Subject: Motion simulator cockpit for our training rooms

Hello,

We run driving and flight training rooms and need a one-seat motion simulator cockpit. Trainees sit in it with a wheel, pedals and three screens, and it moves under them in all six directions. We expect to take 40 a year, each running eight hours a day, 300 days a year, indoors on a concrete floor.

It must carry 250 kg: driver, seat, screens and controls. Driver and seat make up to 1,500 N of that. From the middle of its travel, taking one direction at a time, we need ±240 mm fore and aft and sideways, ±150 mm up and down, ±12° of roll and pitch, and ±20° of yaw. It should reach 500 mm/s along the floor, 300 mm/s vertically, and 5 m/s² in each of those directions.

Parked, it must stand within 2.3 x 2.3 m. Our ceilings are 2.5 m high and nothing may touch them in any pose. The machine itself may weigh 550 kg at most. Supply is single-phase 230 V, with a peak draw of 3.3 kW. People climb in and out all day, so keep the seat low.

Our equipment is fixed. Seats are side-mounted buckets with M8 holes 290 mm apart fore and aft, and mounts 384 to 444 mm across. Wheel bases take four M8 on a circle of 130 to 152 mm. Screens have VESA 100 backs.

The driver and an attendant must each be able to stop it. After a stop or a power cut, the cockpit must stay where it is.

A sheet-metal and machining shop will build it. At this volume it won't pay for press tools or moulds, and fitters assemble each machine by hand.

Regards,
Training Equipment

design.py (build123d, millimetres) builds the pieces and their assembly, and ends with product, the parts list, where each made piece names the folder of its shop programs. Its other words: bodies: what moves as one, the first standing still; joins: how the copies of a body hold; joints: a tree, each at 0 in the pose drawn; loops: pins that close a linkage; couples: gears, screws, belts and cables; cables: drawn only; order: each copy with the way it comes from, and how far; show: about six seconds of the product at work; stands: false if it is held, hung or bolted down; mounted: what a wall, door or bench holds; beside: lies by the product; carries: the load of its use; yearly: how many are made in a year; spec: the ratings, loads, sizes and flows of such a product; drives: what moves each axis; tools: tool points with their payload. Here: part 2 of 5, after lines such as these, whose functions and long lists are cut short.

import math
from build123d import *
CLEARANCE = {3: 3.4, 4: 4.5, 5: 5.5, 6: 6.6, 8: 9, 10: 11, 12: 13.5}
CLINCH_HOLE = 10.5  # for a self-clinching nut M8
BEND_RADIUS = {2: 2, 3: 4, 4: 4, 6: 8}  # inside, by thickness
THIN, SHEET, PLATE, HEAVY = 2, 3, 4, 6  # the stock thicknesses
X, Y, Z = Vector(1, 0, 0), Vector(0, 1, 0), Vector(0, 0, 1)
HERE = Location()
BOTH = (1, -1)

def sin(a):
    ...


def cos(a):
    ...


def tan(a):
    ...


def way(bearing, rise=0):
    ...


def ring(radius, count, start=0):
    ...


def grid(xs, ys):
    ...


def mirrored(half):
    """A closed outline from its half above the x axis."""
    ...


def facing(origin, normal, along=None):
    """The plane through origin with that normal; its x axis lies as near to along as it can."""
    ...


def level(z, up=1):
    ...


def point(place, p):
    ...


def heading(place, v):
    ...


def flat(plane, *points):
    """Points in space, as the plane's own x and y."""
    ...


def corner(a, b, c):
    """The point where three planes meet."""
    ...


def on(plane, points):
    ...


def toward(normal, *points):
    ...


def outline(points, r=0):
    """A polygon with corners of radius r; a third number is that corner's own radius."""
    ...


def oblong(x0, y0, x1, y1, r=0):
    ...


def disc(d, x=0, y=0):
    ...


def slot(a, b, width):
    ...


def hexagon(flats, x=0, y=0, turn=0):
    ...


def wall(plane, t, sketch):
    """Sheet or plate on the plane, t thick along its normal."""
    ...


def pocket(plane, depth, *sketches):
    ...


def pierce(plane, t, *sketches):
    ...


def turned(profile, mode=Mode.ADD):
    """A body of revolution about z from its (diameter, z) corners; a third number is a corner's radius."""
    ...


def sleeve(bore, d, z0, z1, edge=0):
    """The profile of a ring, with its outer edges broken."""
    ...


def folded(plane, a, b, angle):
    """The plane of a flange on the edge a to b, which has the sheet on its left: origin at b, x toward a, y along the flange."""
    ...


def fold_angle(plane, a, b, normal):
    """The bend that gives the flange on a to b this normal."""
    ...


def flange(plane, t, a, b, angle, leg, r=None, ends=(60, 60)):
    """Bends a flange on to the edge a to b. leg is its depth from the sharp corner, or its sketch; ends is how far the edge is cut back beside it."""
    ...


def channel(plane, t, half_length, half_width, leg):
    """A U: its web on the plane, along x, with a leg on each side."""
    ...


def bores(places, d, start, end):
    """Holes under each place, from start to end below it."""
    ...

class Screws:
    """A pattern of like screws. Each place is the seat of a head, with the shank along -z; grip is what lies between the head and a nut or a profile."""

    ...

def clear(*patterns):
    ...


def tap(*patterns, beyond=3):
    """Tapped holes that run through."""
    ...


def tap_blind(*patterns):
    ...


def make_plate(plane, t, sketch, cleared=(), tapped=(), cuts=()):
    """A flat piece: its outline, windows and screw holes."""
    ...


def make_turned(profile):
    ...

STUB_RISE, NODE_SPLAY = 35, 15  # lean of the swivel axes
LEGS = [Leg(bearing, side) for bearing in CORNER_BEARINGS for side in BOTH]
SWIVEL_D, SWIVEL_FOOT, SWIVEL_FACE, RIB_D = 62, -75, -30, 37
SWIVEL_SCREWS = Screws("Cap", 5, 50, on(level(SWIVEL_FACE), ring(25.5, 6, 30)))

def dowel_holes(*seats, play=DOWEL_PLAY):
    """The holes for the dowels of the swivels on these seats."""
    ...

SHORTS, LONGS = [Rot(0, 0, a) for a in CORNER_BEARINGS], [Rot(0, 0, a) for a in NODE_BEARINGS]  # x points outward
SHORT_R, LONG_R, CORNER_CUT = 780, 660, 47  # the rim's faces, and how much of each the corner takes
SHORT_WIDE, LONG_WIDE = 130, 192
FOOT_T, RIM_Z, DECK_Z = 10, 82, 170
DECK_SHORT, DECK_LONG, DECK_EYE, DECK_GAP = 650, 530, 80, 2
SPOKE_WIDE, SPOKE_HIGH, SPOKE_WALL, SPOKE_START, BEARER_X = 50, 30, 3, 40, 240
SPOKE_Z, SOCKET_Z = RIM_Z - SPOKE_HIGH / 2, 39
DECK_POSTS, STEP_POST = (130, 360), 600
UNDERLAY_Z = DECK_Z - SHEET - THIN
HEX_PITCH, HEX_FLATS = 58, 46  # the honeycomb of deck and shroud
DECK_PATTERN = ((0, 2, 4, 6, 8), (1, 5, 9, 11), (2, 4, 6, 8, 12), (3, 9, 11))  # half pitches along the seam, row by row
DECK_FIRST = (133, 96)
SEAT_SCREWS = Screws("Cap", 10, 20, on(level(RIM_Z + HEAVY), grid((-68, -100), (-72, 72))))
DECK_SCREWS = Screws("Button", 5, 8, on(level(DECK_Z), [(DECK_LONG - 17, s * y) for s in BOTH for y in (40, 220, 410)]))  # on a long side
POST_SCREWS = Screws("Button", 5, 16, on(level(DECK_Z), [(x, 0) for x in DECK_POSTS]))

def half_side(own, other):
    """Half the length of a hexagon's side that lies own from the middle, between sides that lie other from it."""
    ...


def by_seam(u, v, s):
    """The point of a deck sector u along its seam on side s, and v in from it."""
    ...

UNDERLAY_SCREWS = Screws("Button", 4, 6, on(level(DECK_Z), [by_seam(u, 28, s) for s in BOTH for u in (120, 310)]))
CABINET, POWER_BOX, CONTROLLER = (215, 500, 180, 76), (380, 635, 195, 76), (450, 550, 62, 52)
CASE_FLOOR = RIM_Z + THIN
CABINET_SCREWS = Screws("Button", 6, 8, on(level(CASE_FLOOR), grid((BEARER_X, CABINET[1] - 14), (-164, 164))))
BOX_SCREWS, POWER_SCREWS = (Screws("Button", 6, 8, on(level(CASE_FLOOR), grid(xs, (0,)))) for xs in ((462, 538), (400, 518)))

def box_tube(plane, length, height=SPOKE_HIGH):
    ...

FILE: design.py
SPOKE_X, SOCKET_X = (SPOKE_START, SHORT_R - SHORT_WIDE), (SHORT_R - SHORT_WIDE + PLATE, SHORT_R - 2 * PLATE)
BEARER_HALF = BEARER_X * tan(60) - SPOKE_WIDE / 2 / cos(60)


def make_spoke():
    with BuildPart() as spoke:
        box_tube(facing((SPOKE_X[0], 0, SPOKE_Z), X), SPOKE_X[1] - SPOKE_X[0])
        tap(BOX_SCREWS, POWER_SCREWS, lug_screws(FRAME_LUG))
    return spoke.part


def make_wheel_socket():
    """Takes the arm of a transport wheel."""
    with BuildPart() as socket:
        box_tube(facing((SOCKET_X[0], 0, SOCKET_Z), X), SOCKET_X[1] - SOCKET_X[0], SPOKE_WIDE)
    return socket.part


def make_bearer():
    with BuildPart() as bearer:
        box_tube(facing((BEARER_X, -2 * BEARER_HALF, SPOKE_Z), Y), 4 * BEARER_HALF)
        for s in BOTH:
            split(bisect_by=facing((BEARER_X, s * BEARER_HALF, 0), way(-30 * s)), keep=Keep.TOP)
        tap(CABINET_SCREWS)
    return bearer.part


def make_hub_plate():
    return make_plate(level(RIM_Z - SPOKE_HIGH, -1), HEAVY, outline(ring(130, 6), 10))


DECK_POST = sleeve(0, 20, RIM_Z, UNDERLAY_Z, 0.5)


def make_deck_post():
    with BuildPart() as post:
        turned(DECK_POST)
        tap_blind(POST_SCREWS.only(0).at(Pos(-DECK_POSTS[0], 0)))
    return post.part


def make_deck_wall():
    half, top = half_side(DECK_LONG, DECK_SHORT) - 8, DECK_Z - SHEET
    face = facing((DECK_LONG, 0, 0), -X, Z)
    with BuildPart() as piece:
        wall(face, SHEET, oblong(RIM_Z, -half, top, half) - oblong(0, -118, top - 20, 118, 6))
        flange(face, SHEET, (top, -half), (top, half), 90, 27)
        tap(DECK_SCREWS)
    return piece.part


def deck_cells():
    return [by_seam(DECK_FIRST[0] + k * HEX_PITCH / 2, DECK_FIRST[1] + row * HEX_PITCH * sin(60), s) + (s,) for s in BOTH for row, ks in enumerate(DECK_PATTERN) for k in ks]


def make_deck_sector():
    edge = mirrored([(DECK_SHORT, half_side(DECK_SHORT, DECK_LONG), 6), by_seam(DECK_LONG, DECK_GAP, 1), by_seam(DECK_EYE + 10, DECK_GAP, 1), (DECK_EYE, 44, 6)])
    rim_screws = [DECK_SCREWS.only(*which).at(Rot(0, 0, a)) for which, a in (((0, 1, 2), -60), ((3, 4, 5), 60))]
    return make_plate(level(DECK_Z - SHEET), SHEET, outline(edge), [*rim_screws, POST_SCREWS, UNDERLAY_SCREWS, STEP_POST_SCREW], [STEP_SCREWS],
                      [hexagon(HEX_FLATS, x, y, 30) for x, y, _ in deck_cells()])


def make_deck_underlay():
    reach = DECK_LONG - 32
    edge = mirrored([(STEP_POST + 20, 22, 6), (520, 60), (520, half_side(520, reach), 6), by_seam(reach, 8, 1), by_seam(DECK_EYE - 4, 8, 1), (DECK_EYE - 14, 32)])
    shift = HEX_PITCH / 2 / cos(30)
    cells = {(round(x + shift * cos(a), 1), round(y + shift * sin(a), 1)) for x, y, s in deck_cells() for a in (-30 * s, 90 * s) if abs(y + shift * sin(a)) > 40}
    apart = [c for k, c in enumerate(sorted(cells)) if all(math.dist(c, other) > 40 for other in sorted(cells)[:k]) and c[0] * cos(60) + abs(c[1]) * sin(60) < reach - 22]
    return make_plate(level(UNDERLAY_Z), THIN, outline(edge), [POST_SCREWS, STEP_POST_SCREW], [UNDERLAY_SCREWS], [hexagon(30, x, y, 30) for x, y in apart])


# ---------------------------------------------------------------- seat of a lower joint, in its corner's frame
SEAT_HALF, SEAT_TOP, SEAT_HEEL = 50, 38, -120
SEAT_FLOOR = RIM_Z + HEAVY


def make_seat_plate():
    return make_plate(level(RIM_Z), HEAVY, outline(mirrored([(-22, 30), (-60, 92), (-108, 92), (-124, 56)]), 8), [SEAT_SCREWS])


def make_joint_seat():
    swivel = LEGS[0].corner.inverse() * LEGS[0].lower_seat
    face = facing(point(swivel, (0, 0, SWIVEL_FOOT)), -way(0, STUB_RISE), Y)
    low = (face.origin.Z - HEAVY * sin(STUB_RISE) - SEAT_FLOOR) / cos(STUB_RISE)
    with BuildPart() as seat:
        wall(face, HEAVY, oblong(-SEAT_HALF, -SEAT_TOP, SEAT_HALF, low))
        for s in BOTH:
            a, b = [(s * SEAT_HALF, -SEAT_TOP), (s * SEAT_HALF, low - 14)][::s]
            wing = folded(face, a, b, 90)
            top, toe = (face.from_local_coords((s * SEAT_HALF, v)) for v in (-SEAT_TOP, low - 14))
            knee, floor = toe + face.z_dir * 18, Vector(0, s * SEAT_HALF, SEAT_FLOOR)
            edge = flat(wing, top, toe, knee, floor + X * knee.X, floor + X * SEAT_HEEL, floor + X * SEAT_HEEL + Z * 16, top + face.z_dir * 18)
            flange(face, HEAVY, a, b, 90, outline(edge))
        tap(SWIVEL_SCREWS.at(swivel))
        dowel_holes(swivel)
    return seat.part


# ---------------------------------------------------------------- entry step, on the right rear sector
STEP_Z, STEP_X, PEDESTAL_X, STEP_HALF, STEP_FLARE = 305, (430, 618), (540, 646), 60, 20
STEP_POST_SCREW = Screws("Button", 5, 20, on(level(DECK_Z + PLATE), [(STEP_POST, 0)]))
STEP_SCREWS = Screws("Button", 6, 8, on(level(DECK_Z + PLATE), grid((560, 628), (-72, 72))))


def step_edge(x, s, out=0):
    return x, s * (STEP_HALF + (x - STEP_X[0]) * tan(STEP_FLARE) + out / cos(STEP_FLARE))


TREAD_SCREWS = Screws("Button", 6, 8, [p for s in BOTH for p in toward(way(s * (90 + STEP_FLARE)), *[(*step_edge(x, s, SHEET), STEP_Z - 23) for x in (470, 575)])])


def make_step_pedestal():
    floor, top = level(DECK_Z), STEP_Z - SHEET - BEND_RADIUS[SHEET]
    with BuildPart() as pedestal:
        wall(floor, PLATE, outline(mirrored([step_edge(x, 1) for x in PEDESTAL_X])))
        for s in BOTH:
            a, b = [step_edge(x, s) for x in PEDESTAL_X][::-s]
            side = [(PEDESTAL_X[0], DECK_Z, 0), (PEDESTAL_X[1], DECK_Z, 0), (PEDESTAL_X[1], DECK_Z + 12, 0), (602, 222, 60), (596, top, 0), (446, top, 0), (446, top - 30, 0), (PEDESTAL_X[0], 236, 40)]
            edge = [(*flat(folded(floor, a, b, 90), (*step_edge(x, s), z))[0], r) for x, z, r in side]
            flange(floor, PLATE, a, b, 90, outline(edge))
        clear(STEP_POST_SCREW, STEP_SCREWS)
        tap(TREAD_SCREWS)
    return pedestal.part


def make_step_tread():
    top = level(STEP_Z, -1)
    with BuildPart() as tread:
        wall(top, SHEET, outline(mirrored([step_edge(x, 1, SHEET) for x in STEP_X])))
        for s in BOTH:
            flange(top, SHEET, *[step_edge(x, s, SHEET) for x in (STEP_X[0] + 10, STEP_X[1] - 4)][::-s], 90, 36)
        flange(top, SHEET, (STEP_X[0], STEP_HALF - 6), (STEP_X[0], 6 - STEP_HALF), 90, 36)
        clear(TREAD_SCREWS)
    return tread.part


# ---------------------------------------------------------------- electrics under the deck
EAR_T, PANEL_Z, PANEL_THREAD, GLAND_WAY, SWITCH_SIDE = 3, 122, 22, 25, 44
MOTOR_PLUG_Y, ENCODER_PLUG_Y = (-52, 52), (-96, 96)
PLUG_Y = MOTOR_PLUG_Y + ENCODER_PLUG_Y
DRIVE, SUPPLY, FILTER, CONTACTOR, STOP_BOX = (170, 140, 55), (116, 64, 39), (85, 50, 40), (60, 45, 62), (72, 72, 50)  # length, width, height
EARTH_BAR, PENDANT = (70, 12, 12), (126, 72, STOP_BOX[2])
DRIVE_AT = [Pos(362, s * 80, CASE_FLOOR) for s in BOTH]
SUPPLY_AT, FILTER_AT, EARTH_BAR_AT = Pos(460, 40, CASE_FLOOR), Pos(556, -8, CASE_FLOOR) * Rot(0, 0, 90), Pos(572, -135, CASE_FLOOR) * Rot(0, 0, 90)
CONTACTOR_AT = [Pos(478, y, CASE_FLOOR) for y in (120, 167)]
# Two top-hat rails EN 60715 TH35 x 7.5 stand upright, so that their modules face the box's front. Each frame lies on its rail's face.
DIN_WIDE, DIN_HAT, DIN_DEEP, DIN_T, DIN_Z = 35, 27, 7.5, 1, (5, 71)
BREAKER_RAIL, RELAY_RAIL = Pos(575, 125, CASE_FLOOR), Pos(426, -118, CASE_FLOOR)
BREAKER, SAFETY_RELAY, TERMINAL, END_CLAMP = (44, 85, 18), (110, 99, 22.5), (36, 72, 5.2), (28, 46, 6)  # from the rail, across it, along it
BREAKER_NOSE, BREAKER_FRONT = 45, 64  # DIN 43880: the breakers' noses and toggles stand through a window in the front wall
RAIL_STACKS = [(BREAKER_RAIL, ["End clamp", *["Breaker"] * 3, "End clamp"]), (RELAY_RAIL, ["End clamp", "Safety relay", *["Terminal block"] * 4, "End clamp"])]
MODULES = {"Breaker": BREAKER, "Safety relay": SAFETY_RELAY, "Terminal block": TERMINAL, "End clamp": END_CLAMP}
BREAKER_AT, (RELAY_AT, *TERMINAL_AT) = ([rail * Pos(0, 0, DIN_Z[0] + sum(MODULES[m][2] for m in stack[:k])) for k in range(1, len(stack) - 1)] for rail, stack in RAIL_STACKS)
DIN_SCREWS = Screws("Cap", 4, 5, toward(X, *[(DIN_T - DIN_DEEP, 0, z) for z in (DIN_Z[0] + 20, DIN_Z[1] - 10)]))
DIN_FOOT, DIN_FOOT_SCREWS = 32, Screws("Button", 4, 6, on(level(SHEET), grid((-DIN_DEEP - 24,), (-15, 15))))
BRANCH_Y = (86, 116, 146)  # a gland for each cabinet's mains
STOP_THREAD = 16
STOP_SOCKET, PENDANT_SOCKET, BOND_GLAND = toward(X, *[(POWER_BOX[1], y, PANEL_Z) for y in (-128, -92, -164)])  # the driver's stop, the operator's pendant, the cockpit's earth
PENDANT_AT, PENDANT_BUTTONS = Pos(1030, -860) * Rot(0, 0, 90), (-26, 34)  # it lies on the floor behind the base, beyond the cockpit's reach; its stop and its reset
GLAND_THREAD, GLAND_LONG = 20, 26
LUG_T, FRAME_LUG, CABINET_LUG = 1, Pos(300, 0, RIM_Z), Pos(300, -164, CASE_FLOOR) * Rot(0, 0, 180)  # earth lugs; the paint is masked under each
BOND_D, BOND_LUG_LONG = 6, 24  # the cockpit's earth conductor, 6 mm2 and highly flexible
POWER_UNITS = [("Power supply", SUPPLY, [SUPPLY_AT]), ("Mains filter", FILTER, [FILTER_AT]), ("Contactor", CONTACTOR, CONTACTOR_AT), ("Earth bar", EARTH_BAR, [EARTH_BAR_AT])]
SWITCH_AT, INLET_AT = toward(X, (POWER_BOX[1], -25, PANEL_Z), (POWER_BOX[1], 42, PANEL_Z))
SWITCH_SCREWS = Screws("Button", 4, 6, toward(X, *[(POWER_BOX[1] + PLATE, SWITCH_AT.position.Y + s * 28, PANEL_Z) for s in BOTH]))
BUS_SOCKET = toward(X, (CONTROLLER[1], 30, 116))[0]  # CAN for accessories
FAN_SIDE, FAN_T, FAN_AT = 60, 15, toward(X, (CABINET[0] + THIN, 0, PANEL_Z))[0]
FAN_SCREWS = Screws("Cap", 4, 20, [FAN_AT * Pos(v, v, FAN_T) for v in (-25, 25)])
CABINET_WAYS, POWER_WAYS, CONTROLLER_WAYS = (60,), (-62, -30), (-30, 30)  # grommets in the back walls
CABINET_GLANDS = (-60,)
BOARD_X, BOARD_HALF, BOARD_Z, BOARD_T = (CONTROLLER[0] + 6, CONTROLLER[1] - 4), 55, CASE_FLOOR + 8, 1.6
BOARD_HOLES = grid((BOARD_X[0] + 6, BOARD_X[1] - 6), (6 - BOARD_HALF, BOARD_HALF - 6))
BOARD_SCREWS = Screws("Cap", 3, 6, on(level(BOARD_Z + BOARD_T), BOARD_HOLES))
USB_Y, USB_WINDOW = -20, (15, 14)
BUS_X, BUS_Y, SAFE_PLUG = BOARD_X[0] + 16, (-39, -25, 25, 39), (BOARD_X[0] + 8, -10)  # the board's four terminal blocks, whose plugs are 11.1 thick, and the safety relay's signal
FACE_SCREWS = Screws("Button", 4, 6, toward(X, *[(CONTROLLER[1], y, 114) for y in (-44, 0)]))


def ear_screws(size, *places):
    return Screws("Cap", 4, 5, on(level(EAR_T), [(s * (size[0] / 2 + 6), 0) for s in BOTH])).at(*places)


def lug_screws(*lugs):
    return Screws("Cap", 4, 5, [lug * Pos(0, 0, LUG_T) for lug in lugs])


def lid_lug(case):
    back, front, half, high = case
    return Pos(back + 140, 30 - half, RIM_Z + high) * Rot(0, 180, 0)


def lid_screws(case):
    back, front, half, high = case
    return Screws("Button", 4, 6, [p for s in BOTH for p in toward(Y * s, *[(x, s * (half + THIN), RIM_Z + high - 11) for x in (back + 22, front - 22)])])


def cable_ways(case, ways):
    return toward(-X, *[(case[0], y, RIM_Z + case[3] / 2) for y in ways])


def tray(case, ways, glands=()):
    """An open box, with holes for grommets and glands in its back wall."""
    back, front, half, high = case
    floor, inset = level(RIM_Z), 2 * THIN + 0.5
    wall(floor, THIN, oblong(back, -half, front, half))
    for s in BOTH:
        flange(floor, THIN, *[(front - inset, s * half), (back + inset, s * half)][::s], 90, high - THIN)
    flange(floor, THIN, (front, inset - half), (front, half - inset), 90, high)
    flange(floor, THIN, (back, half - inset), (back, inset - half), 90, high)
    bores(cable_ways(case, ways), GLAND_WAY, -1, THIN + 1)
    if glands:
        bores(cable_ways(case, glands), GLAND_THREAD + 0.3, -1, THIN + 1)
    tap(lid_screws(case))


def vents(case):
    back, front, half, high = case
    for s in BOTH:
        pierce(Plane.XZ.offset(s * (half - THIN / 2) - THIN / 2), THIN, *[slot((x, RIM_Z + 18), (x, RIM_Z + high - 28), 6) for x in range(back + 50, front - 45, 16)])


def make_lid(case, earthed=True):
    back, front, half, high = case
    with BuildPart() as lid:
        channel(facing(((back + front) / 2, 0, RIM_Z + high + THIN), -Z), THIN, (front - back) / 2, half + THIN, 22)
        clear(lid_screws(case))
        if earthed:
            tap(lug_screws(lid_lug(case)))
    return lid.part


def make_drive_cabinet():
    with BuildPart() as cabinet:
        tray(CABINET, CABINET_WAYS, CABINET_GLANDS)
        vents(CABINET)
        pierce(Plane.YZ.offset(CABINET[1] - THIN), THIN, *[disc(PANEL_THREAD + 0.3, y, PANEL_Z) for y in PLUG_Y])
        pierce(Plane.YZ.offset(CABINET[0]), THIN, *[slot((y, PANEL_Z - 16), (y, PANEL_Z + 16), 6) for y in range(-18, 19, 9)])
        clear(CABINET_SCREWS)
        tap(ear_screws(DRIVE, *DRIVE_AT), FAN_SCREWS, lug_screws(CABINET_LUG))
    return cabinet.part


def make_cabinet_lid():
    return make_lid(CABINET)


def switch_body(play=0):
    half = SWITCH_SIDE / 2 + play
    return oblong(-half, -half, half, half, 4)

def make_power_box():
    with BuildPart() as box:
        tray(POWER_BOX, POWER_WAYS, BRANCH_Y)
        vents(POWER_BOX)
        bores([INLET_AT], PANEL_THREAD + 0.3, -1, 3)
        bores([STOP_SOCKET, PENDANT_SOCKET], STOP_THREAD + 0.3, -1, 3)
        bores([BOND_GLAND], GLAND_THREAD + 0.3, -1, 3)
        _, y, low = BREAKER_AT[0].position
        pierce(Plane.YZ.offset(POWER_BOX[1] - THIN), THIN, oblong(y - BREAKER_NOSE / 2 - 0.5, low - 0.5, y + BREAKER_NOSE / 2 + 0.5, low + len(BREAKER_AT) * BREAKER[2] + 0.5, 1))
        pierce(Plane(SWITCH_AT).offset(-THIN), THIN, switch_body(0.5))
        clear(POWER_SCREWS)
        tap(SWITCH_SCREWS, DIN_FOOT_SCREWS.at(BREAKER_RAIL, RELAY_RAIL), *[ear_screws(size, *places) for _, size, places in POWER_UNITS])
    return box.part


def make_power_box_lid():
    return make_lid(POWER_BOX)


def make_controller_case():
    with BuildPart() as case:
        tray(CONTROLLER, CONTROLLER_WAYS)
        bores([BUS_SOCKET], 12.2, -1, 3)
        pierce(Plane.YZ.offset(CONTROLLER[1] - THIN), THIN, oblong(USB_Y - USB_WINDOW[0] / 2, BOARD_Z, USB_Y + USB_WINDOW[0] / 2, BOARD_Z + USB_WINDOW[1], 1))
        clear(BOX_SCREWS)
        tap(BOARD_SCREWS, beyond=7)
        tap(FACE_SCREWS)
    return case.part


def make_controller_lid():
    return make_lid(CONTROLLER, earthed=False)


def make_controller_board():
    with BuildPart() as board:
        wall(Plane.XY, BOARD_T, oblong(BOARD_X[0], -BOARD_HALF, BOARD_X[1], BOARD_HALF, 2))
        pierce(Plane.XY, BOARD_T, *[disc(3.2, x, y) for x, y in BOARD_HOLES])
    return board.part


def make_standoff():
    with BuildPart() as standoff:
        wall(Plane.XY, BOARD_Z - CASE_FLOOR, hexagon(5.5))
        turned(sleeve(0, 3, -THIN, 0))
        pocket(level(BOARD_Z - CASE_FLOOR, -1), 6, disc(3))
    return standoff.part


def make_unit(size):
    """A bought device in its own case, with a fixing ear at each end."""
    long, wide, high = size
    ear = min(10, wide / 2)
    with BuildPart() as unit:
        wall(Plane.XY, high, oblong(-long / 2, -wide / 2, long / 2, wide / 2, 3))
        wall(Plane.XY, EAR_T, oblong(-long / 2 - 11, -ear, long / 2 + 11, ear, 3))
        clear(ear_screws(size, HERE))
    return unit.part


def make_rail_bracket():
    with BuildPart() as bracket:
        wall(Plane.XY, SHEET, oblong(-DIN_DEEP - DIN_FOOT, -24, -DIN_DEEP, 24))
        flange(Plane.XY, SHEET, (-DIN_DEEP, -24), (-DIN_DEEP, 24), 90, DIN_Z[1])
        clear(DIN_FOOT_SCREWS)
        tap(DIN_SCREWS)
    return bracket.part


def make_din_rail():
    half = [(-DIN_DEEP, DIN_HAT / 2), (-DIN_T, DIN_HAT / 2), (-DIN_T, DIN_WIDE / 2), (0, DIN_WIDE / 2), (0, DIN_HAT / 2 - DIN_T), (DIN_T - DIN_DEEP, DIN_HAT / 2 - DIN_T)]
    return make_plate(level(DIN_Z[0]), DIN_Z[1] - DIN_Z[0], outline(mirrored(half[::-1])), [DIN_SCREWS])


def module(size):
    """A device for the top-hat rail, with a claw round each of its lips."""
    deep, across, wide = size
    lip = DIN_WIDE / 2
    wall(Plane.XY, wide, outline(mirrored([(deep, across / 2, 2), (-4, across / 2), (-4, lip - 1.5), (-DIN_T, lip - 1.5), (-DIN_T, lip), (0, lip)])))


def make_module(size):
    with BuildPart() as device:
        module(size)
    return device.part


def make_breaker():
    with BuildPart() as breaker:
        module(BREAKER)
        wall(Plane.XY, BREAKER[2], oblong(BREAKER[0], -BREAKER_NOSE / 2, BREAKER_FRONT, BREAKER_NOSE / 2))
        wall(level(3), BREAKER[2] - 6, outline([(BREAKER_FRONT, -5), (BREAKER_FRONT + 9, 5), (BREAKER_FRONT + 7, 9), (BREAKER_FRONT, 5)]))  # the toggle
    return breaker.part


def make_pendant_box():
    long, wide, high = PENDANT
    return make_plate(Plane.XY, high, oblong(-long / 2, -wide / 2, long / 2, wide / 2, 8))


def make_stop_button():
    top = STOP_BOX[2]
    return make_turned([(0, top), (28, top), (28, top + 16), (40, top + 18), (40, top + 26), (30, top + 31), (0, top + 32)])


def make_fan():
    with BuildPart() as fan:
        wall(Plane.XY, FAN_T, oblong(-FAN_SIDE / 2, -FAN_SIDE / 2, FAN_SIDE / 2, FAN_SIDE / 2, 4) - disc(FAN_SIDE - 3))
        turned(sleeve(0, 26, 0, FAN_T))
        for a in (0, 90):  # struts
            wall(Plane.XY, 3, Rot(0, 0, a) * oblong(1 - FAN_SIDE / 2, -2, FAN_SIDE / 2 - 1, 2))
        clear(FAN_SCREWS.at(FAN_AT.inverse()))
    return fan.part


def make_panel_socket(insert=0):
    """insert: the mouth for a plug's insert."""
    mouth = [(insert, 20), (insert, 10), (0, 10)] if insert else [(0, 20)]
    return make_turned([(0, -14), (PANEL_THREAD, -14), (PANEL_THREAD, 0), (28, 0), (28, 4), (23, 4), (23, 20), *mouth])


PLUG_LONG, STOP_PLUG_LONG = 74, 50
MOTOR_INSERT, ENCODER_INSERT = 15, 19  # the encoder's plug doesn't enter a motor socket
STOP_INSERT, PENDANT_INSERT = 7, 9  # nor the pendant's the driver's stop socket


def make_leg_plug(insert):
    """M23 cable plug, with its coupling ring."""
    return make_turned([(23, 8), (28, 8), (28, 28), (24, 30), (24, 44), (27, 45), (27, 56), (22, 58), (22, 68), (15, PLUG_LONG), (0, PLUG_LONG), (0, 11), (insert - 0.2, 11), (insert - 0.2, 20), (23, 20)])


def make_stop_socket(insert):
    return make_turned([(0, -10), (STOP_THREAD, -10), (STOP_THREAD, 0), (20, 0), (20, 3), (12, 3), (12, 13), (insert, 13), (insert, 6), (0, 6)])


def make_stop_plug(insert):
    return make_turned([(12, 5), (18, 5), (18, 16), (16, 17), (16, STOP_PLUG_LONG - 6), (11, STOP_PLUG_LONG), (0, STOP_PLUG_LONG), (0, 7), (insert - 0.2, 7), (insert - 0.2, 13), (12, 13)])


def make_gland():
    with BuildPart() as gland:
        turned([(8, -8), (GLAND_THREAD, -8), (GLAND_THREAD, 0), (23, 0), (23, GLAND_LONG - 5), (15, GLAND_LONG), (8, GLAND_LONG)])
        for z, high in ((0, 4), (9, 9)):
            wall(level(z), high, hexagon(24) - disc(8))
    return gland.part


def make_earth_lug():
    """A ring terminal, with teeth that bite the bare metal."""
    with BuildPart() as lug:
        wall(Plane.XY, LUG_T, slot((0, 0), (6, 0), 8) - disc(4.3))
        wall(Plane.YZ.offset(6), 10, disc(5, 0, 2.7))
    return lug.part


def make_bond_lug():
    """A tubular cable lug for the cockpit's earth conductor."""
    with BuildPart() as lug:
        wall(Plane.XY, THIN, slot((0, 0), (8, 0), 12) - disc(6.4))
        wall(Plane.YZ.offset(8), BOND_LUG_LONG - 8, disc(BOND_D + 1, 0, BOND_D / 2 + 0.7))
    return lug.part


def make_main_switch():
    with BuildPart() as switch:
        wall(level(0, -1), 36, switch_body())
        wall(Plane.XY, PLATE, oblong(-33, -25, 33, 25, 4))
        turned(sleeve(0, 38, PLATE, 12))
        wall(level(12), 14, slot((-14, 0), (14, 0), 10))
        clear(SWITCH_SCREWS.at(SWITCH_AT.inverse()))
    return switch.part


def make_reset_button():
    top = PENDANT[2]
    return make_turned([(0, top), (29, top), (29, top + 9), (23, top + 9), (23, top + 11), (0, top + 11)])


def make_bus_socket():
    return make_turned([(0, -16), (12, -16), (12, 0), (17, 0), (17, 2), (13, 2), (13, 5), (8, 5), (8, -2), (0, -2)])


# ================================================================ the cockpit
# ---------------------------------------------------------------- cradle: three outriggers, each in the frame of its long side
KEEL_Z, FLOOR_Z, NODE_Z = 565, 665, 905
ARM_HALF, ARM_SPLAY, ARM_ROOT = 164, 6, 98  # half width at the middle of the cradle; the sides close in outward
OUTER_SLOPE, INNER_SLOPE = ((448, KEEL_Z), (560, 800)), ((350, FLOOR_Z), (510, NODE_Z))  # out, up
ARM_CHIN, ARM_NOSE, LIP = (588, 812), (640, 890), 34
KNEE_LIPS, KNEE_RELIEF, KNEE_R = 28, 10, 40  # where the lips end before the inner knee, the radius there, and the knee's own
ROUND_LIPS, LIP_RUN_OUT, LIP_STUB = 12, 42, 12  # where they end before the other corners; toward the inner knee the floor's lip runs out to a stub
RED_T, RED_SHOULDER, NODE_TIP = 8, 604, 662
RED_Z, CAP_Z = NODE_Z - RED_T, NODE_Z + PLATE
SIDE = facing((0, ARM_HALF, 0), way(-90 - ARM_SPLAY), way(-ARM_SPLAY))  # the outer skin of the side at +y; x runs outward, y up


def half_width(r):
    return ARM_HALF - r * tan(ARM_SPLAY)


def on_side(r, z):
    return r / cos(ARM_SPLAY), z


def side_screws(s, spots, out=0):
    """Seats on the outside of the side plate at s x y, at (along, up)."""
    points = [SIDE.from_local_coords((u, z, -out)) for u, z in spots]
    return toward(way(s * (90 - ARM_SPLAY)), *[(p.X, s * p.Y, p.Z) for p in points])


def web_plane(slope, out):
    """The plane of a windowed web: x up the slope, and its normal away from the outrigger."""
    (r0, z0), (r1, z1) = slope
    return facing((r0, 0, z0), Vector(z1 - z0, 0, r0 - r1) * out, (r1 - r0, 0, z1 - z0))


def web_edge(plane, x, inset=0):
    return x, half_width(plane.from_local_coords((x, 0)).X) - inset


OUTER_WEB, INNER_WEB = web_plane(OUTER_SLOPE, 1), web_plane(INNER_SLOPE, -1)
OUTER_WEB_SCREWS, INNER_WEB_SCREWS = (Screws("Button", 6, 10, on(plane.offset(PLATE), mirrored([web_edge(plane, x, 21) for x in xs])))
                                      for plane, xs in ((OUTER_WEB, (24, 112, 148, 236)), (INNER_WEB, (64, 160, 252))))
KEEL_ROWS, KEEL_TIP, INNER_FOOT_R = (126, 224, 322, 420), 441, 320  # the last row also takes the outer web's foot; four more screws take the inner web's
KEEL_SCREWS, OUTER_FOOT_SCREWS = (Screws("Button", 8, 12 + under, on(level(KEEL_Z - under, -1), mirrored([(r, half_width(r) - 21) for r in rows])), grip=PLATE + under)
                                  for rows, under in ((KEEL_ROWS[:-1], PLATE), (KEEL_ROWS[-1:], 2 * PLATE)))
INNER_FOOT_SCREWS = Screws("Button", 8, 16, on(level(FLOOR_Z + 2 * PLATE), grid((INNER_FOOT_R,), (-78, -26, 26, 78))), grip=2 * PLATE)
FLOOR_SCREWS = Screws("Button", 8, 16, on(level(FLOOR_Z + PLATE), mirrored([(r, half_width(r) - 21) for r in (122, 220, 243, 266)])), grip=2 * PLATE)
# Peak thrust on both legs of a node puts 27 kN along floor and keel, which would slip the screws; flush pins carry it, in holes reamed through both plates
CRADLE_PIN = (8, 2 * PLATE)
KEEL_PINS, FLOOR_PINS = (on(plane, mirrored([(r, half_width(r) - 21) for r in rows])) for plane, rows in ((level(KEEL_Z - PLATE, -1), (175, 273, 371)), (level(FLOOR_Z + PLATE), (146, 171, 196))))
NODE_SCREWS = Screws("Cap", 8, 12, [p for s in BOTH for p in side_screws(s, [(601, 874), (567, 874), (572, 834), (543, 834)])])
JIG_HOLE = (CLEARANCE[6], 572, 854)  # amid the node's screws, for the pin of the assembly fixture
CAP_SCREWS = Screws("Button", 8, 10, on(level(CAP_Z), mirrored([(r, half_width(r) - 21) for r in (534, 586)])))
HARNESS_Y = 35
EYE_BOLTS = Screws("Cap", 8, 13, on(level(CAP_Z), [(560, -HARNESS_Y), (560, HARNESS_Y)]))
# The inner web's bent head lies under the cap, between the lips: it takes a node's sideways load, which would otherwise bend the sides at their reliefs
WEB_HEAD_TIP, WEB_HEAD_HALF = 533, 60
WEB_HEAD_SCREWS = Screws("Button", 8, 10, on(level(CAP_Z), grid((WEB_HEAD_TIP - 11,), (-HARNESS_Y, HARNESS_Y))))

# trusses: two plates on spacers, each in a frame with x outward and the plates at +-y
TRUSS_T, TRUSS_GAP, SPACER_D = 5, 62, 16
TRUSS_HALF = TRUSS_GAP / 2 + TRUSS_T
SHOE_U, UPRIGHT_U, KNEE_U = 495, 425, (392, 530)  # along the front side plates
FOOT_SCREWS = Screws("Cap", 8, 16, on(level(CAP_Z + PLATE), [(575, 0), (635, 0)]))
SHELF_SCREWS = Screws("Cap", 8, 10, on(level(CAP_Z + PLATE), [(452, -20), (452, -76)]))
SHOE_SCREWS = {s: Screws("Cap", 8, 20, side_screws(s, [(SHOE_U, 800), (SHOE_U, 845)], 2 * PLATE), grip=3 * PLATE) for s in BOTH}
UPRIGHT_FOOT_SCREWS = {s: Screws("Cap", 8, 20, [p * Rot(180, 0, 0) for p in side_screws(s, [(UPRIGHT_U, 620), (UPRIGHT_U, 715)], -PLATE)], grip=2 * PLATE) for s in BOTH}
UPRIGHT_KNEE_SCREWS = {s: Screws("Button", 8, 16, [p * Rot(180, 0, 0) for p in side_screws(s, [(UPRIGHT_U, 875)])], grip=PLATE) for s in BOTH}
STAY_U, STAY_Z = 462, 785
STAY_SCREWS = {s: Screws("Button", 6, 10, side_screws(s, [(STAY_U, STAY_Z)], SHEET)) for s in BOTH}
LUG_SPOTS = ((500, 822), (462, 668), (395, 606))  # the red braces: two on the left outrigger, one on the rear one
LUG_SCREWS = {s: Screws("Cap", 8, 10, side_screws(s, LUG_SPOTS, PLATE)) for s in BOTH}
GUSSET_U = 276  # the gusset under the side tread, on the right outrigger
GUSSET_SCREWS = Screws("Button", 8, 10, side_screws(1, [(GUSSET_U - 20, 646), (GUSSET_U - 44, 588)], PLATE))


def knee_relief(top, knee, root):
    """Between the two lips the inner knee is one smooth hollow, which leaves the end of each bend on a tangent."""
    u, v = (top - knee).normalized(), (root - knee).normalized()
    m, n, deep = u.cross(Z), Z.cross(v), BEND_RADIUS[PLATE] + PLATE + KNEE_RELIEF
    a, b = knee + u * KNEE_LIPS, knee + v * KNEE_LIPS
    corners = [(a - m, 0), (a + m * deep, KNEE_RELIEF), (knee + (m + n) * deep / (1 + m.dot(n)), KNEE_R), (b + n * deep, KNEE_RELIEF), (b - n, 0)]
    return outline([(p.X, p.Y, r) for p, r in corners])


def round_relief(a, b, radius):
    """A round hole that touches the end of a lip's bend; the lip lies on the edge a to b, which has the sheet on its left, and ends ROUND_LIPS short of b."""
    along = (Vector(b) - Vector(a)).normalized()
    centre = Vector(b) + along * (radius - ROUND_LIPS) + Z.cross(along) * (BEND_RADIUS[PLATE] + PLATE)
    return disc(2 * radius, centre.X, centre.Y)


def corner_relief(a, b, c):
    """At an outer corner one such hole serves both lips."""
    return round_relief(a, b, ROUND_LIPS - (BEND_RADIUS[PLATE] + PLATE) * tan((Vector(b) - Vector(a)).get_angle(Vector(c) - Vector(b)) / 2))


def make_arm_side():
    """The side at +y. Every copy has the holes for what any of them carries."""
    edge = [(ARM_ROOT, KEEL_Z), *OUTER_SLOPE, ARM_CHIN, ARM_NOSE, (ARM_NOSE[0], NODE_Z), *INNER_SLOPE[::-1], (ARM_ROOT, FLOOR_Z)]
    edge = [on_side(*p) for p in edge]

    def lip(k, normal, start, stop, ends, run_out=0):
        a, b = Vector(edge[k]), Vector(edge[(k + 1) % len(edge)])
        along = (b - a).normalized()
        a, b = tuple(a + along * start)[:2], tuple(b - along * stop)[:2]
        long = math.dist(a, b)
        leg = outline([(0, 0), (long, 0), (long, LIP_STUB), (long - run_out, LIP, PLATE), (0, LIP, PLATE)]) if run_out else LIP
        flange(SIDE, PLATE, a, b, fold_angle(SIDE, a, b, normal), leg, ends=ends)

    with BuildPart() as side:
        wall(SIDE, PLATE, outline(edge))
        lip(0, Z, 10, ROUND_LIPS, (30, 30))
        lip(1, -OUTER_WEB.z_dir, ROUND_LIPS, ROUND_LIPS, (ROUND_LIPS, 30))
        lip(5, -Z, 38, ROUND_LIPS, (30, 45))
        lip(6, -INNER_WEB.z_dir, ROUND_LIPS, KNEE_LIPS, (KNEE_LIPS, 30))
        lip(7, -Z, KNEE_LIPS, 10, (30, KNEE_LIPS), LIP_RUN_OUT)
        pierce(SIDE, PLATE, knee_relief(*[Vector(p) for p in edge[6:]]), corner_relief(*edge[:3]), corner_relief(*edge[5:8]), round_relief(*edge[1:3], 7), disc(*JIG_HOLE))
        pierce(SIDE, PLATE, *[outline([(u - 24, 615 - s * 24), (u + 24, 615 - s * 24), (u, 615 + s * 26)], 5) for u, s in ((160, 1), (215, -1))])
        tap(OUTER_WEB_SCREWS, INNER_WEB_SCREWS, CAP_SCREWS, STAY_SCREWS[1], LUG_SCREWS[1], GUSSET_SCREWS)
        bores(KEEL_SCREWS.places + OUTER_FOOT_SCREWS.places + FLOOR_SCREWS.places, CLINCH_HOLE, 0, OUTER_FOOT_SCREWS.length)
        bores(KEEL_PINS + FLOOR_PINS, CRADLE_PIN[0], -1, CRADLE_PIN[1] + 1)
        clear(NODE_SCREWS, SHOE_SCREWS[1], UPRIGHT_FOOT_SCREWS[1])
    return side.part


def make_arm_side_mirrored():
    with BuildPart() as side:
        add(make_arm_side())
        mirror(about=Plane.XZ, mode=Mode.REPLACE)
    return side.part


def web_window(plane, x0, x1):
    (_, low), (_, high) = web_edge(plane, x0, 38), web_edge(plane, x1, 38)
    return outline(mirrored([(x0, low - 26), (x0 + 16, low), (x1 - 14, high), (x1, high - 18)]), 8)


def make_web(plane, top, windows, screws, foot_z, up, foot, foot_screws):
    """A windowed web between both sides. Its bent foot, on the floor or under the keel, keeps the outrigger a closed box round its knee."""
    knee, half = web_edge(plane, (foot_z - plane.origin.Z) / plane.x_dir.Z)
    a, b = (knee, half), (knee, -half)
    angle = fold_angle(plane, a, b, Z * up)
    heel = (plane.from_local_coords((knee, 0)).X, half, 0)
    with BuildPart() as web:
        wall(plane, PLATE, outline(mirrored([(*a, 0), web_edge(plane, top)]), 4))
        rim = [(*flat(folded(plane, a, b, angle), (r, y, foot_z))[0], radius) for r, y, radius in mirrored([heel, (heel[0] - 12, half, 0), *foot])]
        flange(plane, PLATE, a, b, angle, outline(rim))
        pierce(plane, PLATE, *[web_window(plane, *xs) for xs in windows])
        clear(screws, foot_screws)
    return web.part


def make_outer_web():
    return make_web(OUTER_WEB, 258, ((30, 116), (144, 234)), OUTER_WEB_SCREWS, KEEL_Z - PLATE, -1, [(KEEL_ROWS[-1] - 14, half_width(KEEL_ROWS[-1]), 6)], OUTER_FOOT_SCREWS)


def make_inner_web():
    top = (NODE_Z - PLATE - INNER_WEB.origin.Z) / INNER_WEB.x_dir.Z
    a, b = (top, -WEB_HEAD_HALF), (top, WEB_HEAD_HALF)
    with BuildPart() as web:
        add(make_web(INNER_WEB, top, ((62, 168), (196, 258)), INNER_WEB_SCREWS, FLOOR_Z + PLATE, 1, [(INNER_FOOT_R - 14, 82, 6)], INNER_FOOT_SCREWS))
        flange(INNER_WEB, PLATE, a, b, fold_angle(INNER_WEB, a, b, Z), WEB_HEAD_TIP - INNER_WEB.from_local_coords((top, 0)).X)
        tap(WEB_HEAD_SCREWS)
    return web.part


def pin_holes(places):
    """The holes for the outriggers' pins, in a plate that all three share."""
    return [disc(CRADLE_PIN[0], *tuple((frame * p).position)[:2]) for frame in LONGS for p in places]


def make_cradle_pin():
    return make_turned(sleeve(0, CRADLE_PIN[0], -CRADLE_PIN[1], 0, 0.3))


def make_keel_plate():
    arm = [(KEEL_TIP, -half_width(KEEL_TIP), 6), (KEEL_TIP, half_width(KEEL_TIP), 6), (*tuple(way(60) * 2 * (ARM_ROOT + 4))[:2], 30)]
    edge = [(*tuple(point(frame, (x, y, 0)))[:2], r) for frame in LONGS for x, y, r in arm]
    return make_plate(level(KEEL_Z - PLATE), PLATE, outline(edge), [KEEL_SCREWS.at(*LONGS), OUTER_FOOT_SCREWS.at(*LONGS)], cuts=[*[frame * oblong(170, -70, 380, 70, 25) for frame in LONGS], *pin_holes(KEEL_PINS)])


NODE_SWIVELS = [LONGS[0].inverse() * leg.upper_seat for leg in (LEGS[3], LEGS[0])]  # at +y and -y


NODE_SEATS = [facing(point(s, (0, 0, SWIVEL_FOOT)), -heading(s, Z), Y) for s in NODE_SWIVELS]
NODE_SIDES = [SIDE.offset(PLATE), facing((SIDE.offset(PLATE).origin.X, -SIDE.offset(PLATE).origin.Y, 0), way(90 + ARM_SPLAY))]
# A roof and a rib, welded in above and below the swivels' screws, close each bracket to a box: they take the pins' moment into the wings as a couple
ROOF_Z, ROOF_LAP, RIB_Z, BOX_BACK = RED_Z - PLATE - 0.5, 2, 842, 556


def make_node_bracket():
    """One plate, folded to the seats of both swivels and to the inside of both side plates."""
    seats, sides, inner = NODE_SEATS, NODE_SIDES, NODE_SIDES[0]
    top, low, wing_top = level(RED_Z - PLATE), level(824), level(RED_Z - 14)

    def face(k):
        return [corner(*seats, top), corner(*seats, low), corner(seats[k], sides[k], low), corner(seats[k], sides[k], top)]

    def fold(plane, ends, inside, normal, points):
        a, b = flat(plane, *ends)
        a, b = (a, b) if folded(plane, a, b, 0).to_local_coords(inside).Y < 0 else (b, a)
        angle = fold_angle(plane, a, b, normal)
        return flange(plane, HEAVY, a, b, angle, outline(flat(folded(plane, a, b, angle), *points)), ends=(25, 25))

    with BuildPart() as bracket:
        wall(seats[0], HEAVY, outline(flat(seats[0], *face(0))))
        planes = [seats[0], fold(seats[0], face(0)[:2], seats[0].origin, seats[1].z_dir, face(1))]
        for k, s in enumerate(BOTH):
            ends = [corner(seats[k], sides[k], z) for z in (wing_top, low)]
            tail = [Vector(p.X, s * p.Y, p.Z) for p in (inner.from_local_coords(q) for q in ((570, 820), (532, 820), (532, 850), (555, ROOF_Z), (620, ROOF_Z)))]
            fold(planes[k], ends, seats[k].origin, sides[k].z_dir, ends + tail)
        tap(SWIVEL_SCREWS.at(*NODE_SWIVELS), NODE_SCREWS)
        dowel_holes(*NODE_SWIVELS)
    return bracket.part


def box_plate(z, back, lap, corner_cut):
    """A level plate that meets both seats and both wings from inside; its corners are cut clear of the bends, and its back edge is hollow."""
    seat, wing, plane = NODE_SEATS[0].offset(HEAVY), NODE_SIDES[0].offset(HEAVY - lap), level(z)
    apex, shoulder, heel = corner(seat, Plane.XZ, plane), corner(seat, wing, plane), corner(Plane.YZ.offset(back), wing, plane)
    along, aft = (shoulder - apex).normalized(), (heel - shoulder).normalized()
    half = [apex + along * 5, shoulder - along * corner_cut, shoulder + aft * corner_cut, heel, heel - Y * 14]
    return make_plate(plane, PLATE, outline(mirrored([*flat(plane, *half), (back + 20, heel.Y - 40, 30)])))


def make_node_roof():
    return box_plate(ROOF_Z, BOX_BACK, ROOF_LAP, 6)


def make_node_rib():
    return box_plate(RIB_Z, BOX_BACK - 16, 0, 12)


def node_outline(back):
    return outline(mirrored([(back, half_width(back)), (ARM_NOSE[0], half_width(ARM_NOSE[0])), (NODE_TIP, 16)]), 4)


def make_node_plate():
    """The nut plate under a cap: it lies between the lips of the sides, and shows in front of them."""
    tongue = [(r, half_width(r) - LIP - 4) for r in (INNER_SLOPE[1][0] + 25, RED_SHOULDER + 4)]
    edge = mirrored([*tongue, *[(r, half_width(r)) for r in (RED_SHOULDER + 4, ARM_NOSE[0])], (NODE_TIP, 16)])
    return make_plate(level(RED_Z), RED_T, outline(edge, 4), tapped=[FOOT_SCREWS, EYE_BOLTS])


def make_node_cap(back=432):
    return make_plate(level(CAP_Z - PLATE), PLATE, node_outline(back), [CAP_SCREWS, WEB_HEAD_SCREWS, FOOT_SCREWS], [SHELF_SCREWS])


def make_tower_cap():
    return make_plate(level(CAP_Z - PLATE), PLATE, node_outline(INNER_SLOPE[1][0]), [CAP_SCREWS, WEB_HEAD_SCREWS, EYE_BOLTS])


def make_eye_bolt():
    """DIN 580 M8, for the harness."""
    with BuildPart() as eye:
        turned([(0, -EYE_BOLTS.length), (8, -EYE_BOLTS.length), (8, 0), (20, 0), (20, 3), (12, 7), (0, 7)])
        with Locations(Pos(0, 0, 20) * Rot(90, 0, 0)):
            Torus(14, 4)
    return eye.part


# ---------------------------------------------------------------- slotted profile, series 40 with 8 mm slots
PROFILE, SLOT_LIP, CORE_D = 40, 4.5, 6.8
SLOT = [(4.1, 0), (4.1, SLOT_LIP), (10, SLOT_LIP), (10, 6.5), (4, 12.6)]  # half a slot: across, deep
CHAMBER = mirrored([(17, 7), (12, 7), (5, 13.5), (-5, 13.5), (-12, 7), (-17, 7)])  # between two cells


def profile_cores(cells):
    return [(0, (k - (cells - 1) / 2) * PROFILE) for k in range(cells)]


def profile_section(cells):
    """The corners of a section that is one cell wide and so many high."""
    half, high, corners = PROFILE / 2, cells * PROFILE / 2, []
    groove = [(-a, d) for a, d in SLOT] + SLOT[::-1]
    for turn, out, end, middles in ((0, half, high, [y for _, y in profile_cores(cells)]), (90, high, half, [0])) * 2:
        turn += 180 * (len(corners) >= (cells + 1) * len(groove) + 4)
        face = [(out, 2 - end), *[(out - d, m + a) for m in middles for a, d in groove], (out, end - 2)]
        corners += [(round(x * cos(turn) - y * sin(turn), 3), round(x * sin(turn) + y * cos(turn), 3)) for x, y in face]
    return corners


def profile(length, cells=1):
    wall(Plane.XY, length, outline(profile_section(cells)) - [disc(CORE_D, x, y) for x, y in profile_cores(cells)] - [outline(CHAMBER)] * (cells - 1))


END_THREAD = 18


def make_profile(length, cells=1, tapped=False, cleared=()):
    """A length of profile along z, with its core tapped M8 at the far end."""
    with BuildPart() as bar:
        profile(length, cells)
        if tapped:
            bores(on(level(length), profile_cores(cells)), 8, 0, END_THREAD)
        clear(*cleared)
    return bar.part


def make_slot_nut(d):
    with BuildPart() as nut:
        wall(Plane.YZ.offset(-10), 20, outline([(s * a, z) for s in BOTH for a, z in [(3.9, 1.2), (3.9, 0), (6.75, 0), (6.75, -4), (4.6, -6.4)][::s]]))
        bores([HERE], d, -2, 7)
    return nut.part


# ---------------------------------------------------------------- seat rails and pedal tray
RAIL_X, RAIL_Y = 202, (-858, 490)
RAIL_Z = FLOOR_Z + PLATE + PROFILE / 2
RAIL_TOP, RAIL_OUT = RAIL_Z + PROFILE / 2, RAIL_X + PROFILE / 2
RAILS = {s: facing((s * RAIL_X, RAIL_Y[1], RAIL_Z), -Y).location for s in BOTH}
TRAY_Y, CHEEK_Y, CROSS_Y, SEAT_Y, BELLY_Y, TREAD_Y = (-838, -480), (-722, -458), (-190, -90), (-55, 299), (-450, -350), (2, 200)


def on_rails(ys, t=PLATE):
    return Screws("Button", 8, 12 + t, on(level(RAIL_TOP + t), grid((RAIL_X, -RAIL_X), ys)), grip=t)


def under_rails(ys):
    return Screws("Button", 8, 16, on(level(FLOOR_Z, -1), [(x, -y) for x, y in grid((RAIL_X, -RAIL_X), ys)]), grip=PLATE)


RAIL_SCREWS, BELLY_SCREWS = under_rails((-312, 110, 310)), under_rails((sum(BELLY_Y) / 2,))
TRAY_SCREWS, CROSS_SCREWS = on_rails((TRAY_Y[0] + 70, TRAY_Y[1] - 40)), on_rails((CROSS_Y[0] + 22, CROSS_Y[1] - 22))
CROSS_EYES = Screws("Cap", 8, EYE_BOLTS.length, [p * Rot(0, 0, 90) for p in on(level(RAIL_TOP + PLATE), grid((-48, 48), (sum(CROSS_Y) / 2,)))])  # for the harness's lower straps
# For a side-mount bucket: M8 bolts 290 +-32 apart, and 384 to 444 across. Each bracket slides sideways on two bearers
SEAT_PITCH, SEAT_SLOT, SEAT_SHIFT, SEAT_BOLT_X, SEAT_Z = 290, 32, 30, 166, RAIL_TOP + HEAVY
SEAT_BEARERS = [Pos(0, SEAT_Y[0]), Pos(0, SEAT_Y[1]) * Rot(0, 0, 180)]  # each at a bracket's end, with y toward its middle
SEAT_BEARER_SCREWS = on_rails((-14,), HEAVY)
SEAT_BOLTS = Screws("Button", 8, 20, on(level(SEAT_Z + PLATE), grid((-SEAT_BOLT_X, SEAT_BOLT_X), (24,))), grip=PLATE + HEAVY)
FLOOR_LUG = Pos(-160, 318, FLOOR_Z + PLATE) * Rot(0, 0, 90)  # the cockpit's earth, on bare metal
BOND_SCREW = Screws("Cap", 6, 10, [FLOOR_LUG * Pos(0, 0, THIN)])
PEDAL_CHEEK_SCREWS = Screws("Button", 8, 16, [p for s in BOTH for p in toward(X * s, *[(s * (RAIL_OUT + PLATE), y, RAIL_Z) for y in (CHEEK_Y[0] + 25, CHEEK_Y[1] - 30)])], grip=PLATE)
SIDE_TREAD_SCREWS = Screws("Button", 8, 16, toward(X, *[(RAIL_OUT + PLATE, y, RAIL_Z) for y in (TREAD_Y[0] + 35, TREAD_Y[1] - 35)]), grip=PLATE)
NOSE_SCREWS = Screws("Button", 8, 20, toward(-Y, *[(s * RAIL_X, RAIL_Y[0] - PLATE, RAIL_Z) for s in BOTH]))
STAYS = {s: LONGS[1] * side_screws(s, [(STAY_U, 0)])[0] for s in BOTH}
STAYS = {s: facing(STAYS[s].position, Z, heading(STAYS[s], Z)).location for s in BOTH}  # x points away from the tower
STAY_REACH = (RAIL_X - abs(STAYS[1].position.X)) / cos(ARM_SPLAY)
STAY_RAIL_SCREWS = Screws("Button", 8, 14, on(level(RAIL_TOP + SHEET), [(STAY_REACH, 0)]), grip=SHEET)


def make_seat_rail():
    return make_profile(RAIL_Y[1] - RAIL_Y[0], tapped=True)


def make_floor_plate():
    right = [(RAIL_OUT + 3, -335), (RAIL_OUT + 3, -280), (356, -52), (RAIL_OUT + 3, 70), (RAIL_OUT + 3, 335)]
    return make_plate(level(FLOOR_Z), PLATE, outline(right + [(-x, y) for x, y in right[::-1]], 10), [FLOOR_SCREWS.at(*LONGS), RAIL_SCREWS], [BOND_SCREW],
                      cuts=[oblong(-55, -60, 55, 60, 20), *[disc(CLINCH_HOLE, p.position.X, p.position.Y) for p in INNER_FOOT_SCREWS.at(*LONGS).places], *pin_holes(FLOOR_PINS)])

def make_pedal_tray():
    top, half = level(RAIL_TOP), RAIL_OUT - 1
    slots = [slot((x, y), (x + 52, y), 7) for k, y in enumerate(range(TRAY_Y[0] + 45, TRAY_Y[1] - 20, 32)) for x in range(-160 + 42 * (k % 2), 112, 86)]
    with BuildPart() as tray_:
        wall(top, PLATE, oblong(-half, TRAY_Y[0], half, TRAY_Y[1]))
        flange(top, PLATE, (-175, TRAY_Y[0]), (175, TRAY_Y[0]), -90, 20)
        for s in BOTH:
            flange(top, PLATE, *[(s * half, TRAY_Y[0] + 6), (s * half, TRAY_Y[1])][::s], 90, 24)
        pierce(top, PLATE, *slots)
        clear(TRAY_SCREWS)
    return tray_.part


def make_pedal_cheek():
    edge = [(CHEEK_Y[1], FLOOR_Z), (CHEEK_Y[1], 868), (-585, 868), (CHEEK_Y[0], 805), (CHEEK_Y[0], FLOOR_Z)]
    return make_plate(Plane.YZ.offset(RAIL_OUT), PLATE, outline(edge, 8), [PEDAL_CHEEK_SCREWS], cuts=[disc(9, y, z) for y, z in ((-590, 835), (-610, 825), (-700, 775))])


def make_nose_plate():
    face, half, low = facing((0, RAIL_Y[0] - PLATE, 0), Y, -X), RAIL_OUT - PROFILE - 2, FLOOR_Z - 2
    ears = [(RAIL_OUT, low), (RAIL_OUT, RAIL_TOP, 5), (half, RAIL_TOP, 5), (half - 6, low + 22, 5)]
    with BuildPart() as nose:
        wall(face, PLATE, outline(ears + [(-x, *rest) for x, *rest in ears[::-1]]))
        shelf = flange(face, PLATE, (-half, low), (half, low), 90, 60)
        pierce(shelf, PLATE, *[slot((x, 36), (x + 36, 36), 9) for x in range(22, 2 * int(half) - 50, 70)])
        clear(NOSE_SCREWS)
    return nose.part


def make_belly_plate():
    """Ties the rails together under the driver's knees."""
    top, half = level(FLOOR_Z + PLATE, -1), RAIL_OUT - 1
    y0, y1 = -BELLY_Y[1], -BELLY_Y[0]
    with BuildPart() as belly:
        wall(top, PLATE, oblong(-half, y0, half, y1))
        apron = [(0, 0), (360, 0), (360, 22), (316, 84, 6), (240, 46, 20), (120, 46, 20), (44, 84, 6), (0, 22)]
        flange(top, PLATE, (180, y1), (-180, y1), 90, outline(apron))
        clear(BELLY_SCREWS)
    return belly.part


def make_cross_plate():
    return make_plate(level(RAIL_TOP), PLATE, oblong(-RAIL_OUT, CROSS_Y[0], RAIL_OUT, CROSS_Y[1], 8), [CROSS_SCREWS, CROSS_EYES], cuts=[slot((s * 75, sum(CROSS_Y) / 2), (s * 130, sum(CROSS_Y) / 2), 9) for s in BOTH])


def make_seat_bearer():
    slots = [slot((x, y), (x - math.copysign(SEAT_SHIFT, x), y), CLEARANCE[8]) for x, y, _ in (p.position for p in SEAT_BOLTS.places)]
    return make_plate(level(RAIL_TOP), HEAVY, oblong(-RAIL_OUT, -28, RAIL_OUT, 44, 6), [SEAT_BEARER_SCREWS], cuts=slots)


def make_seat_bracket():
    foot, long = level(SEAT_Z), SEAT_Y[1] - SEAT_Y[0]
    half = [(0, 0, 0), (0, 152, 10), (62, 152, 10), (84, 90, 20)]
    columns = [(long + s * SEAT_PITCH - SEAT_SLOT) / 2 for s in BOTH]
    with BuildPart() as bracket:
        wall(foot, PLATE, oblong(SEAT_BOLT_X - 14, SEAT_Y[0], RAIL_OUT + PLATE, SEAT_Y[1]))
        side = flange(foot, PLATE, (RAIL_OUT + PLATE, SEAT_Y[0]), (RAIL_OUT + PLATE, SEAT_Y[1]), 90, outline(half + [(long - x, y, r) for x, y, r in half[::-1]]))
        pierce(side, PLATE, *[slot((x, y), (x + SEAT_SLOT, y), CLEARANCE[8]) for x in columns for y in range(46, 144, 22)])
        clear(SEAT_BOLTS.at(*SEAT_BEARERS))
    return bracket.part


GUSSET = LONGS[0] * side_screws(1, [(GUSSET_U, 0)])[0]
GUSSET = facing(GUSSET.position, Z, heading(GUSSET, Z)).location  # x points away from the outrigger
GUSSET_SHELF = (50, 136)
TREAD_GUSSET_SCREWS = Screws("Button", 6, 10, on(level(FLOOR_Z + 2 * PLATE), [(x, 20) for x in (GUSSET_SHELF[0] + 14, GUSSET_SHELF[1] - 14)]))


def make_side_tread():
    """It lies on the floor plate, the rail's side and a gusset; its rear edge is turned up."""
    floor, heel = level(FLOOR_Z + PLATE), 330
    with BuildPart() as tread:
        wall(floor, PLATE, outline([(RAIL_OUT, TREAD_Y[0]), (340, TREAD_Y[0], 8), (395, 70, 8), (heel + 8, TREAD_Y[1] - 10), (heel + 8, TREAD_Y[1]), (RAIL_OUT, TREAD_Y[1])]))
        flange(floor, PLATE, (RAIL_OUT, TREAD_Y[1] - 10), (RAIL_OUT, TREAD_Y[0]), 90, 36)
        flange(floor, PLATE, (heel + 8, TREAD_Y[1]), (RAIL_OUT + 10, TREAD_Y[1]), 90, 36)
        clear(SIDE_TREAD_SCREWS, TREAD_GUSSET_SCREWS.at(GUSSET))
    return tread.part


def make_tread_gusset():
    web, top, (near, far) = facing((0, 0, 0), Y, -X), FLOOR_Z + PLATE, GUSSET_SHELF
    low, high = KEEL_Z + 9, FLOOR_Z - 6
    with BuildPart() as gusset:
        wall(web, PLATE, outline([(-x, z) for x, z in ((0, low), (16, low), (far, top - 26), (far, top), (near, top), (near, high), (0, high))]))
        flange(web, PLATE, (0, low), (0, high), 90, 58)
        flange(web, PLATE, (-near, top), (-far, top), 90, 34)
        clear(GUSSET_SCREWS.at(GUSSET.inverse() * LONGS[0]))
        tap(TREAD_GUSSET_SCREWS)
    return gusset.part


def make_tower_stay():
    foot, knee, top, half = level(RAIL_TOP), STAY_REACH - 22, STAY_Z - 14, 10
    slope = math.degrees(math.atan2(top - RAIL_TOP, knee))
    long = math.hypot(top - RAIL_TOP, knee)
    with BuildPart() as stay:
        wall(foot, SHEET, oblong(knee, -half, STAY_REACH + 14, half))
        strut = flange(foot, SHEET, (knee, half), (knee, -half), slope, oblong(0, 0, 2 * half, long))
        flange(strut, SHEET, (2 * half, long), (0, long), 90 - slope, 26)
        clear(STAY_RAIL_SCREWS, STAY_SCREWS[1].at(STAYS[1].inverse() * LONGS[1]))
    return stay.part


def make_side_shelf():
    edge = [(474, 2), (474, -190), (330, -215), (290, -60), (330, 2)]
    slots = [slot((x, y), (x + 26, y), 7) for x, y in grid((340, 390), range(-180, -20, 30))]
    return make_plate(level(CAP_Z), PLATE, outline(edge, 12), [SHELF_SCREWS], cuts=slots)


# ---------------------------------------------------------------- uprights and wheel mount; s is the side, 1 at +x
UPRIGHT_TOP, UPRIGHT_Y = 1304, -430
UPRIGHT_X, UPRIGHT_FRONT, UPRIGHT_BACK = RAIL_OUT + PROFILE / 2, UPRIGHT_Y - PROFILE / 2, UPRIGHT_Y + PROFILE / 2
FRONT_ARMS = {1: LONGS[0], -1: LONGS[2]}  # the front side plate of each lies at -s


def front_frame(s, u, out=0):
    """A frame on the floor under a front side plate, with x square to the plate."""
    seat = FRONT_ARMS[s] * side_screws(-s, [(u, 0)], out)[0]
    return facing(seat.position, Z, heading(seat, Z)).location


OUTER_UPRIGHTS = {s: front_frame(s, UPRIGHT_U, PLATE + PROFILE / 2) * Pos(0, 0, KEEL_Z) for s in BOTH}
INNER_UPRIGHTS = {s: Pos(s * UPRIGHT_X, UPRIGHT_Y, FLOOR_Z) for s in BOTH}
UPRIGHT_RAIL_SCREWS = {s: Screws("Cap", 8, 50, toward(X * s, (s * (RAIL_OUT + PROFILE), UPRIGHT_Y, RAIL_Z)), grip=PROFILE) for s in BOTH}
TIE_Z = (FLOOR_Z, 905)
TIE_FRONT_SCREWS = {s: Screws("Button", 8, 16, toward(-Y, *[(s * UPRIGHT_X, UPRIGHT_FRONT - PLATE, z) for z in (TIE_Z[0] + 50, TIE_Z[1] - 56, TIE_Z[1] - 16)]), grip=PLATE) for s in BOTH}
TIE_SIDE_SCREWS = {s: Screws("Button", 8, 16, toward(Y * s, *[(0, s * (PROFILE / 2 + PLATE), z - KEEL_Z) for z in (TIE_Z[0] + 22, TIE_Z[0] + 72)]), grip=PLATE).at(OUTER_UPRIGHTS[s]) for s in BOTH}
UPRIGHT_CAP_SCREWS = {s: Screws("Button", 8, 20, on(level(UPRIGHT_TOP + PLATE), [tuple(p[s].position)[:2] for p in (OUTER_UPRIGHTS, INNER_UPRIGHTS)])) for s in BOTH}
WHEEL_Z, WHEEL_HALF, WHEEL_HIGH, WHEEL_EYE, WHEEL_ARM_HIGH = 1214, 84, 67, 110, 51
WHEEL_ARM_X, BAR_X = (RAIL_OUT + 2, 322), (-565, -266)
BAR_Z, ARM_BACK = WHEEL_Z + 8, UPRIGHT_BACK + PLATE
WHEEL_ARM_SCREWS = Screws("Button", 8, 16, toward(Y, *[(UPRIGHT_X, ARM_BACK, WHEEL_Z + v) for v in (-38, 38)]), grip=PLATE)
# The wheel mount slides on the inner uprights: two pins of each bracket run in the slot, and the lever clamps a slot nut between them.
LEVER = Screws("Cap", 8, 16, toward(-X, (RAIL_OUT - PLATE, UPRIGHT_Y, WHEEL_Z)), grip=PLATE)
GUIDE_PIN, GUIDE_PINS = (8, 14), toward(-X, *[(RAIL_OUT + PLATE, UPRIGHT_Y, WHEEL_Z + v) for v in (-19, 19)])
# The wheel plate tilts on its middle screws; the others run in slots.
WHEEL_SWING, WHEEL_TILT, WHEEL_LEG = 34, 12, 48
WHEEL_SCREWS = Screws("Button", 8, 10, toward(X, *[(WHEEL_HALF + PLATE, UPRIGHT_Y, WHEEL_Z + v) for v in (0, -WHEEL_SWING, WHEEL_SWING)]))
# The emergency stop, on the right outer upright: beside the wheel, 0.6 m from the driver's shoulder and 1.2 m above the floor
STOP_AT = OUTER_UPRIGHTS[1] * facing((0, -PROFILE / 2, WHEEL_Z - KEEL_Z), -Y, Z).location
STOP_SCREWS = Screws("Cap", 4, 14, ear_screws(STOP_BOX, STOP_AT).places, grip=EAR_T)
BAR_SCREWS = Screws("Button", 8, 16, toward(-Y, *[(x, UPRIGHT_BACK, BAR_Z) for x in (-280, -308)]), grip=PLATE)
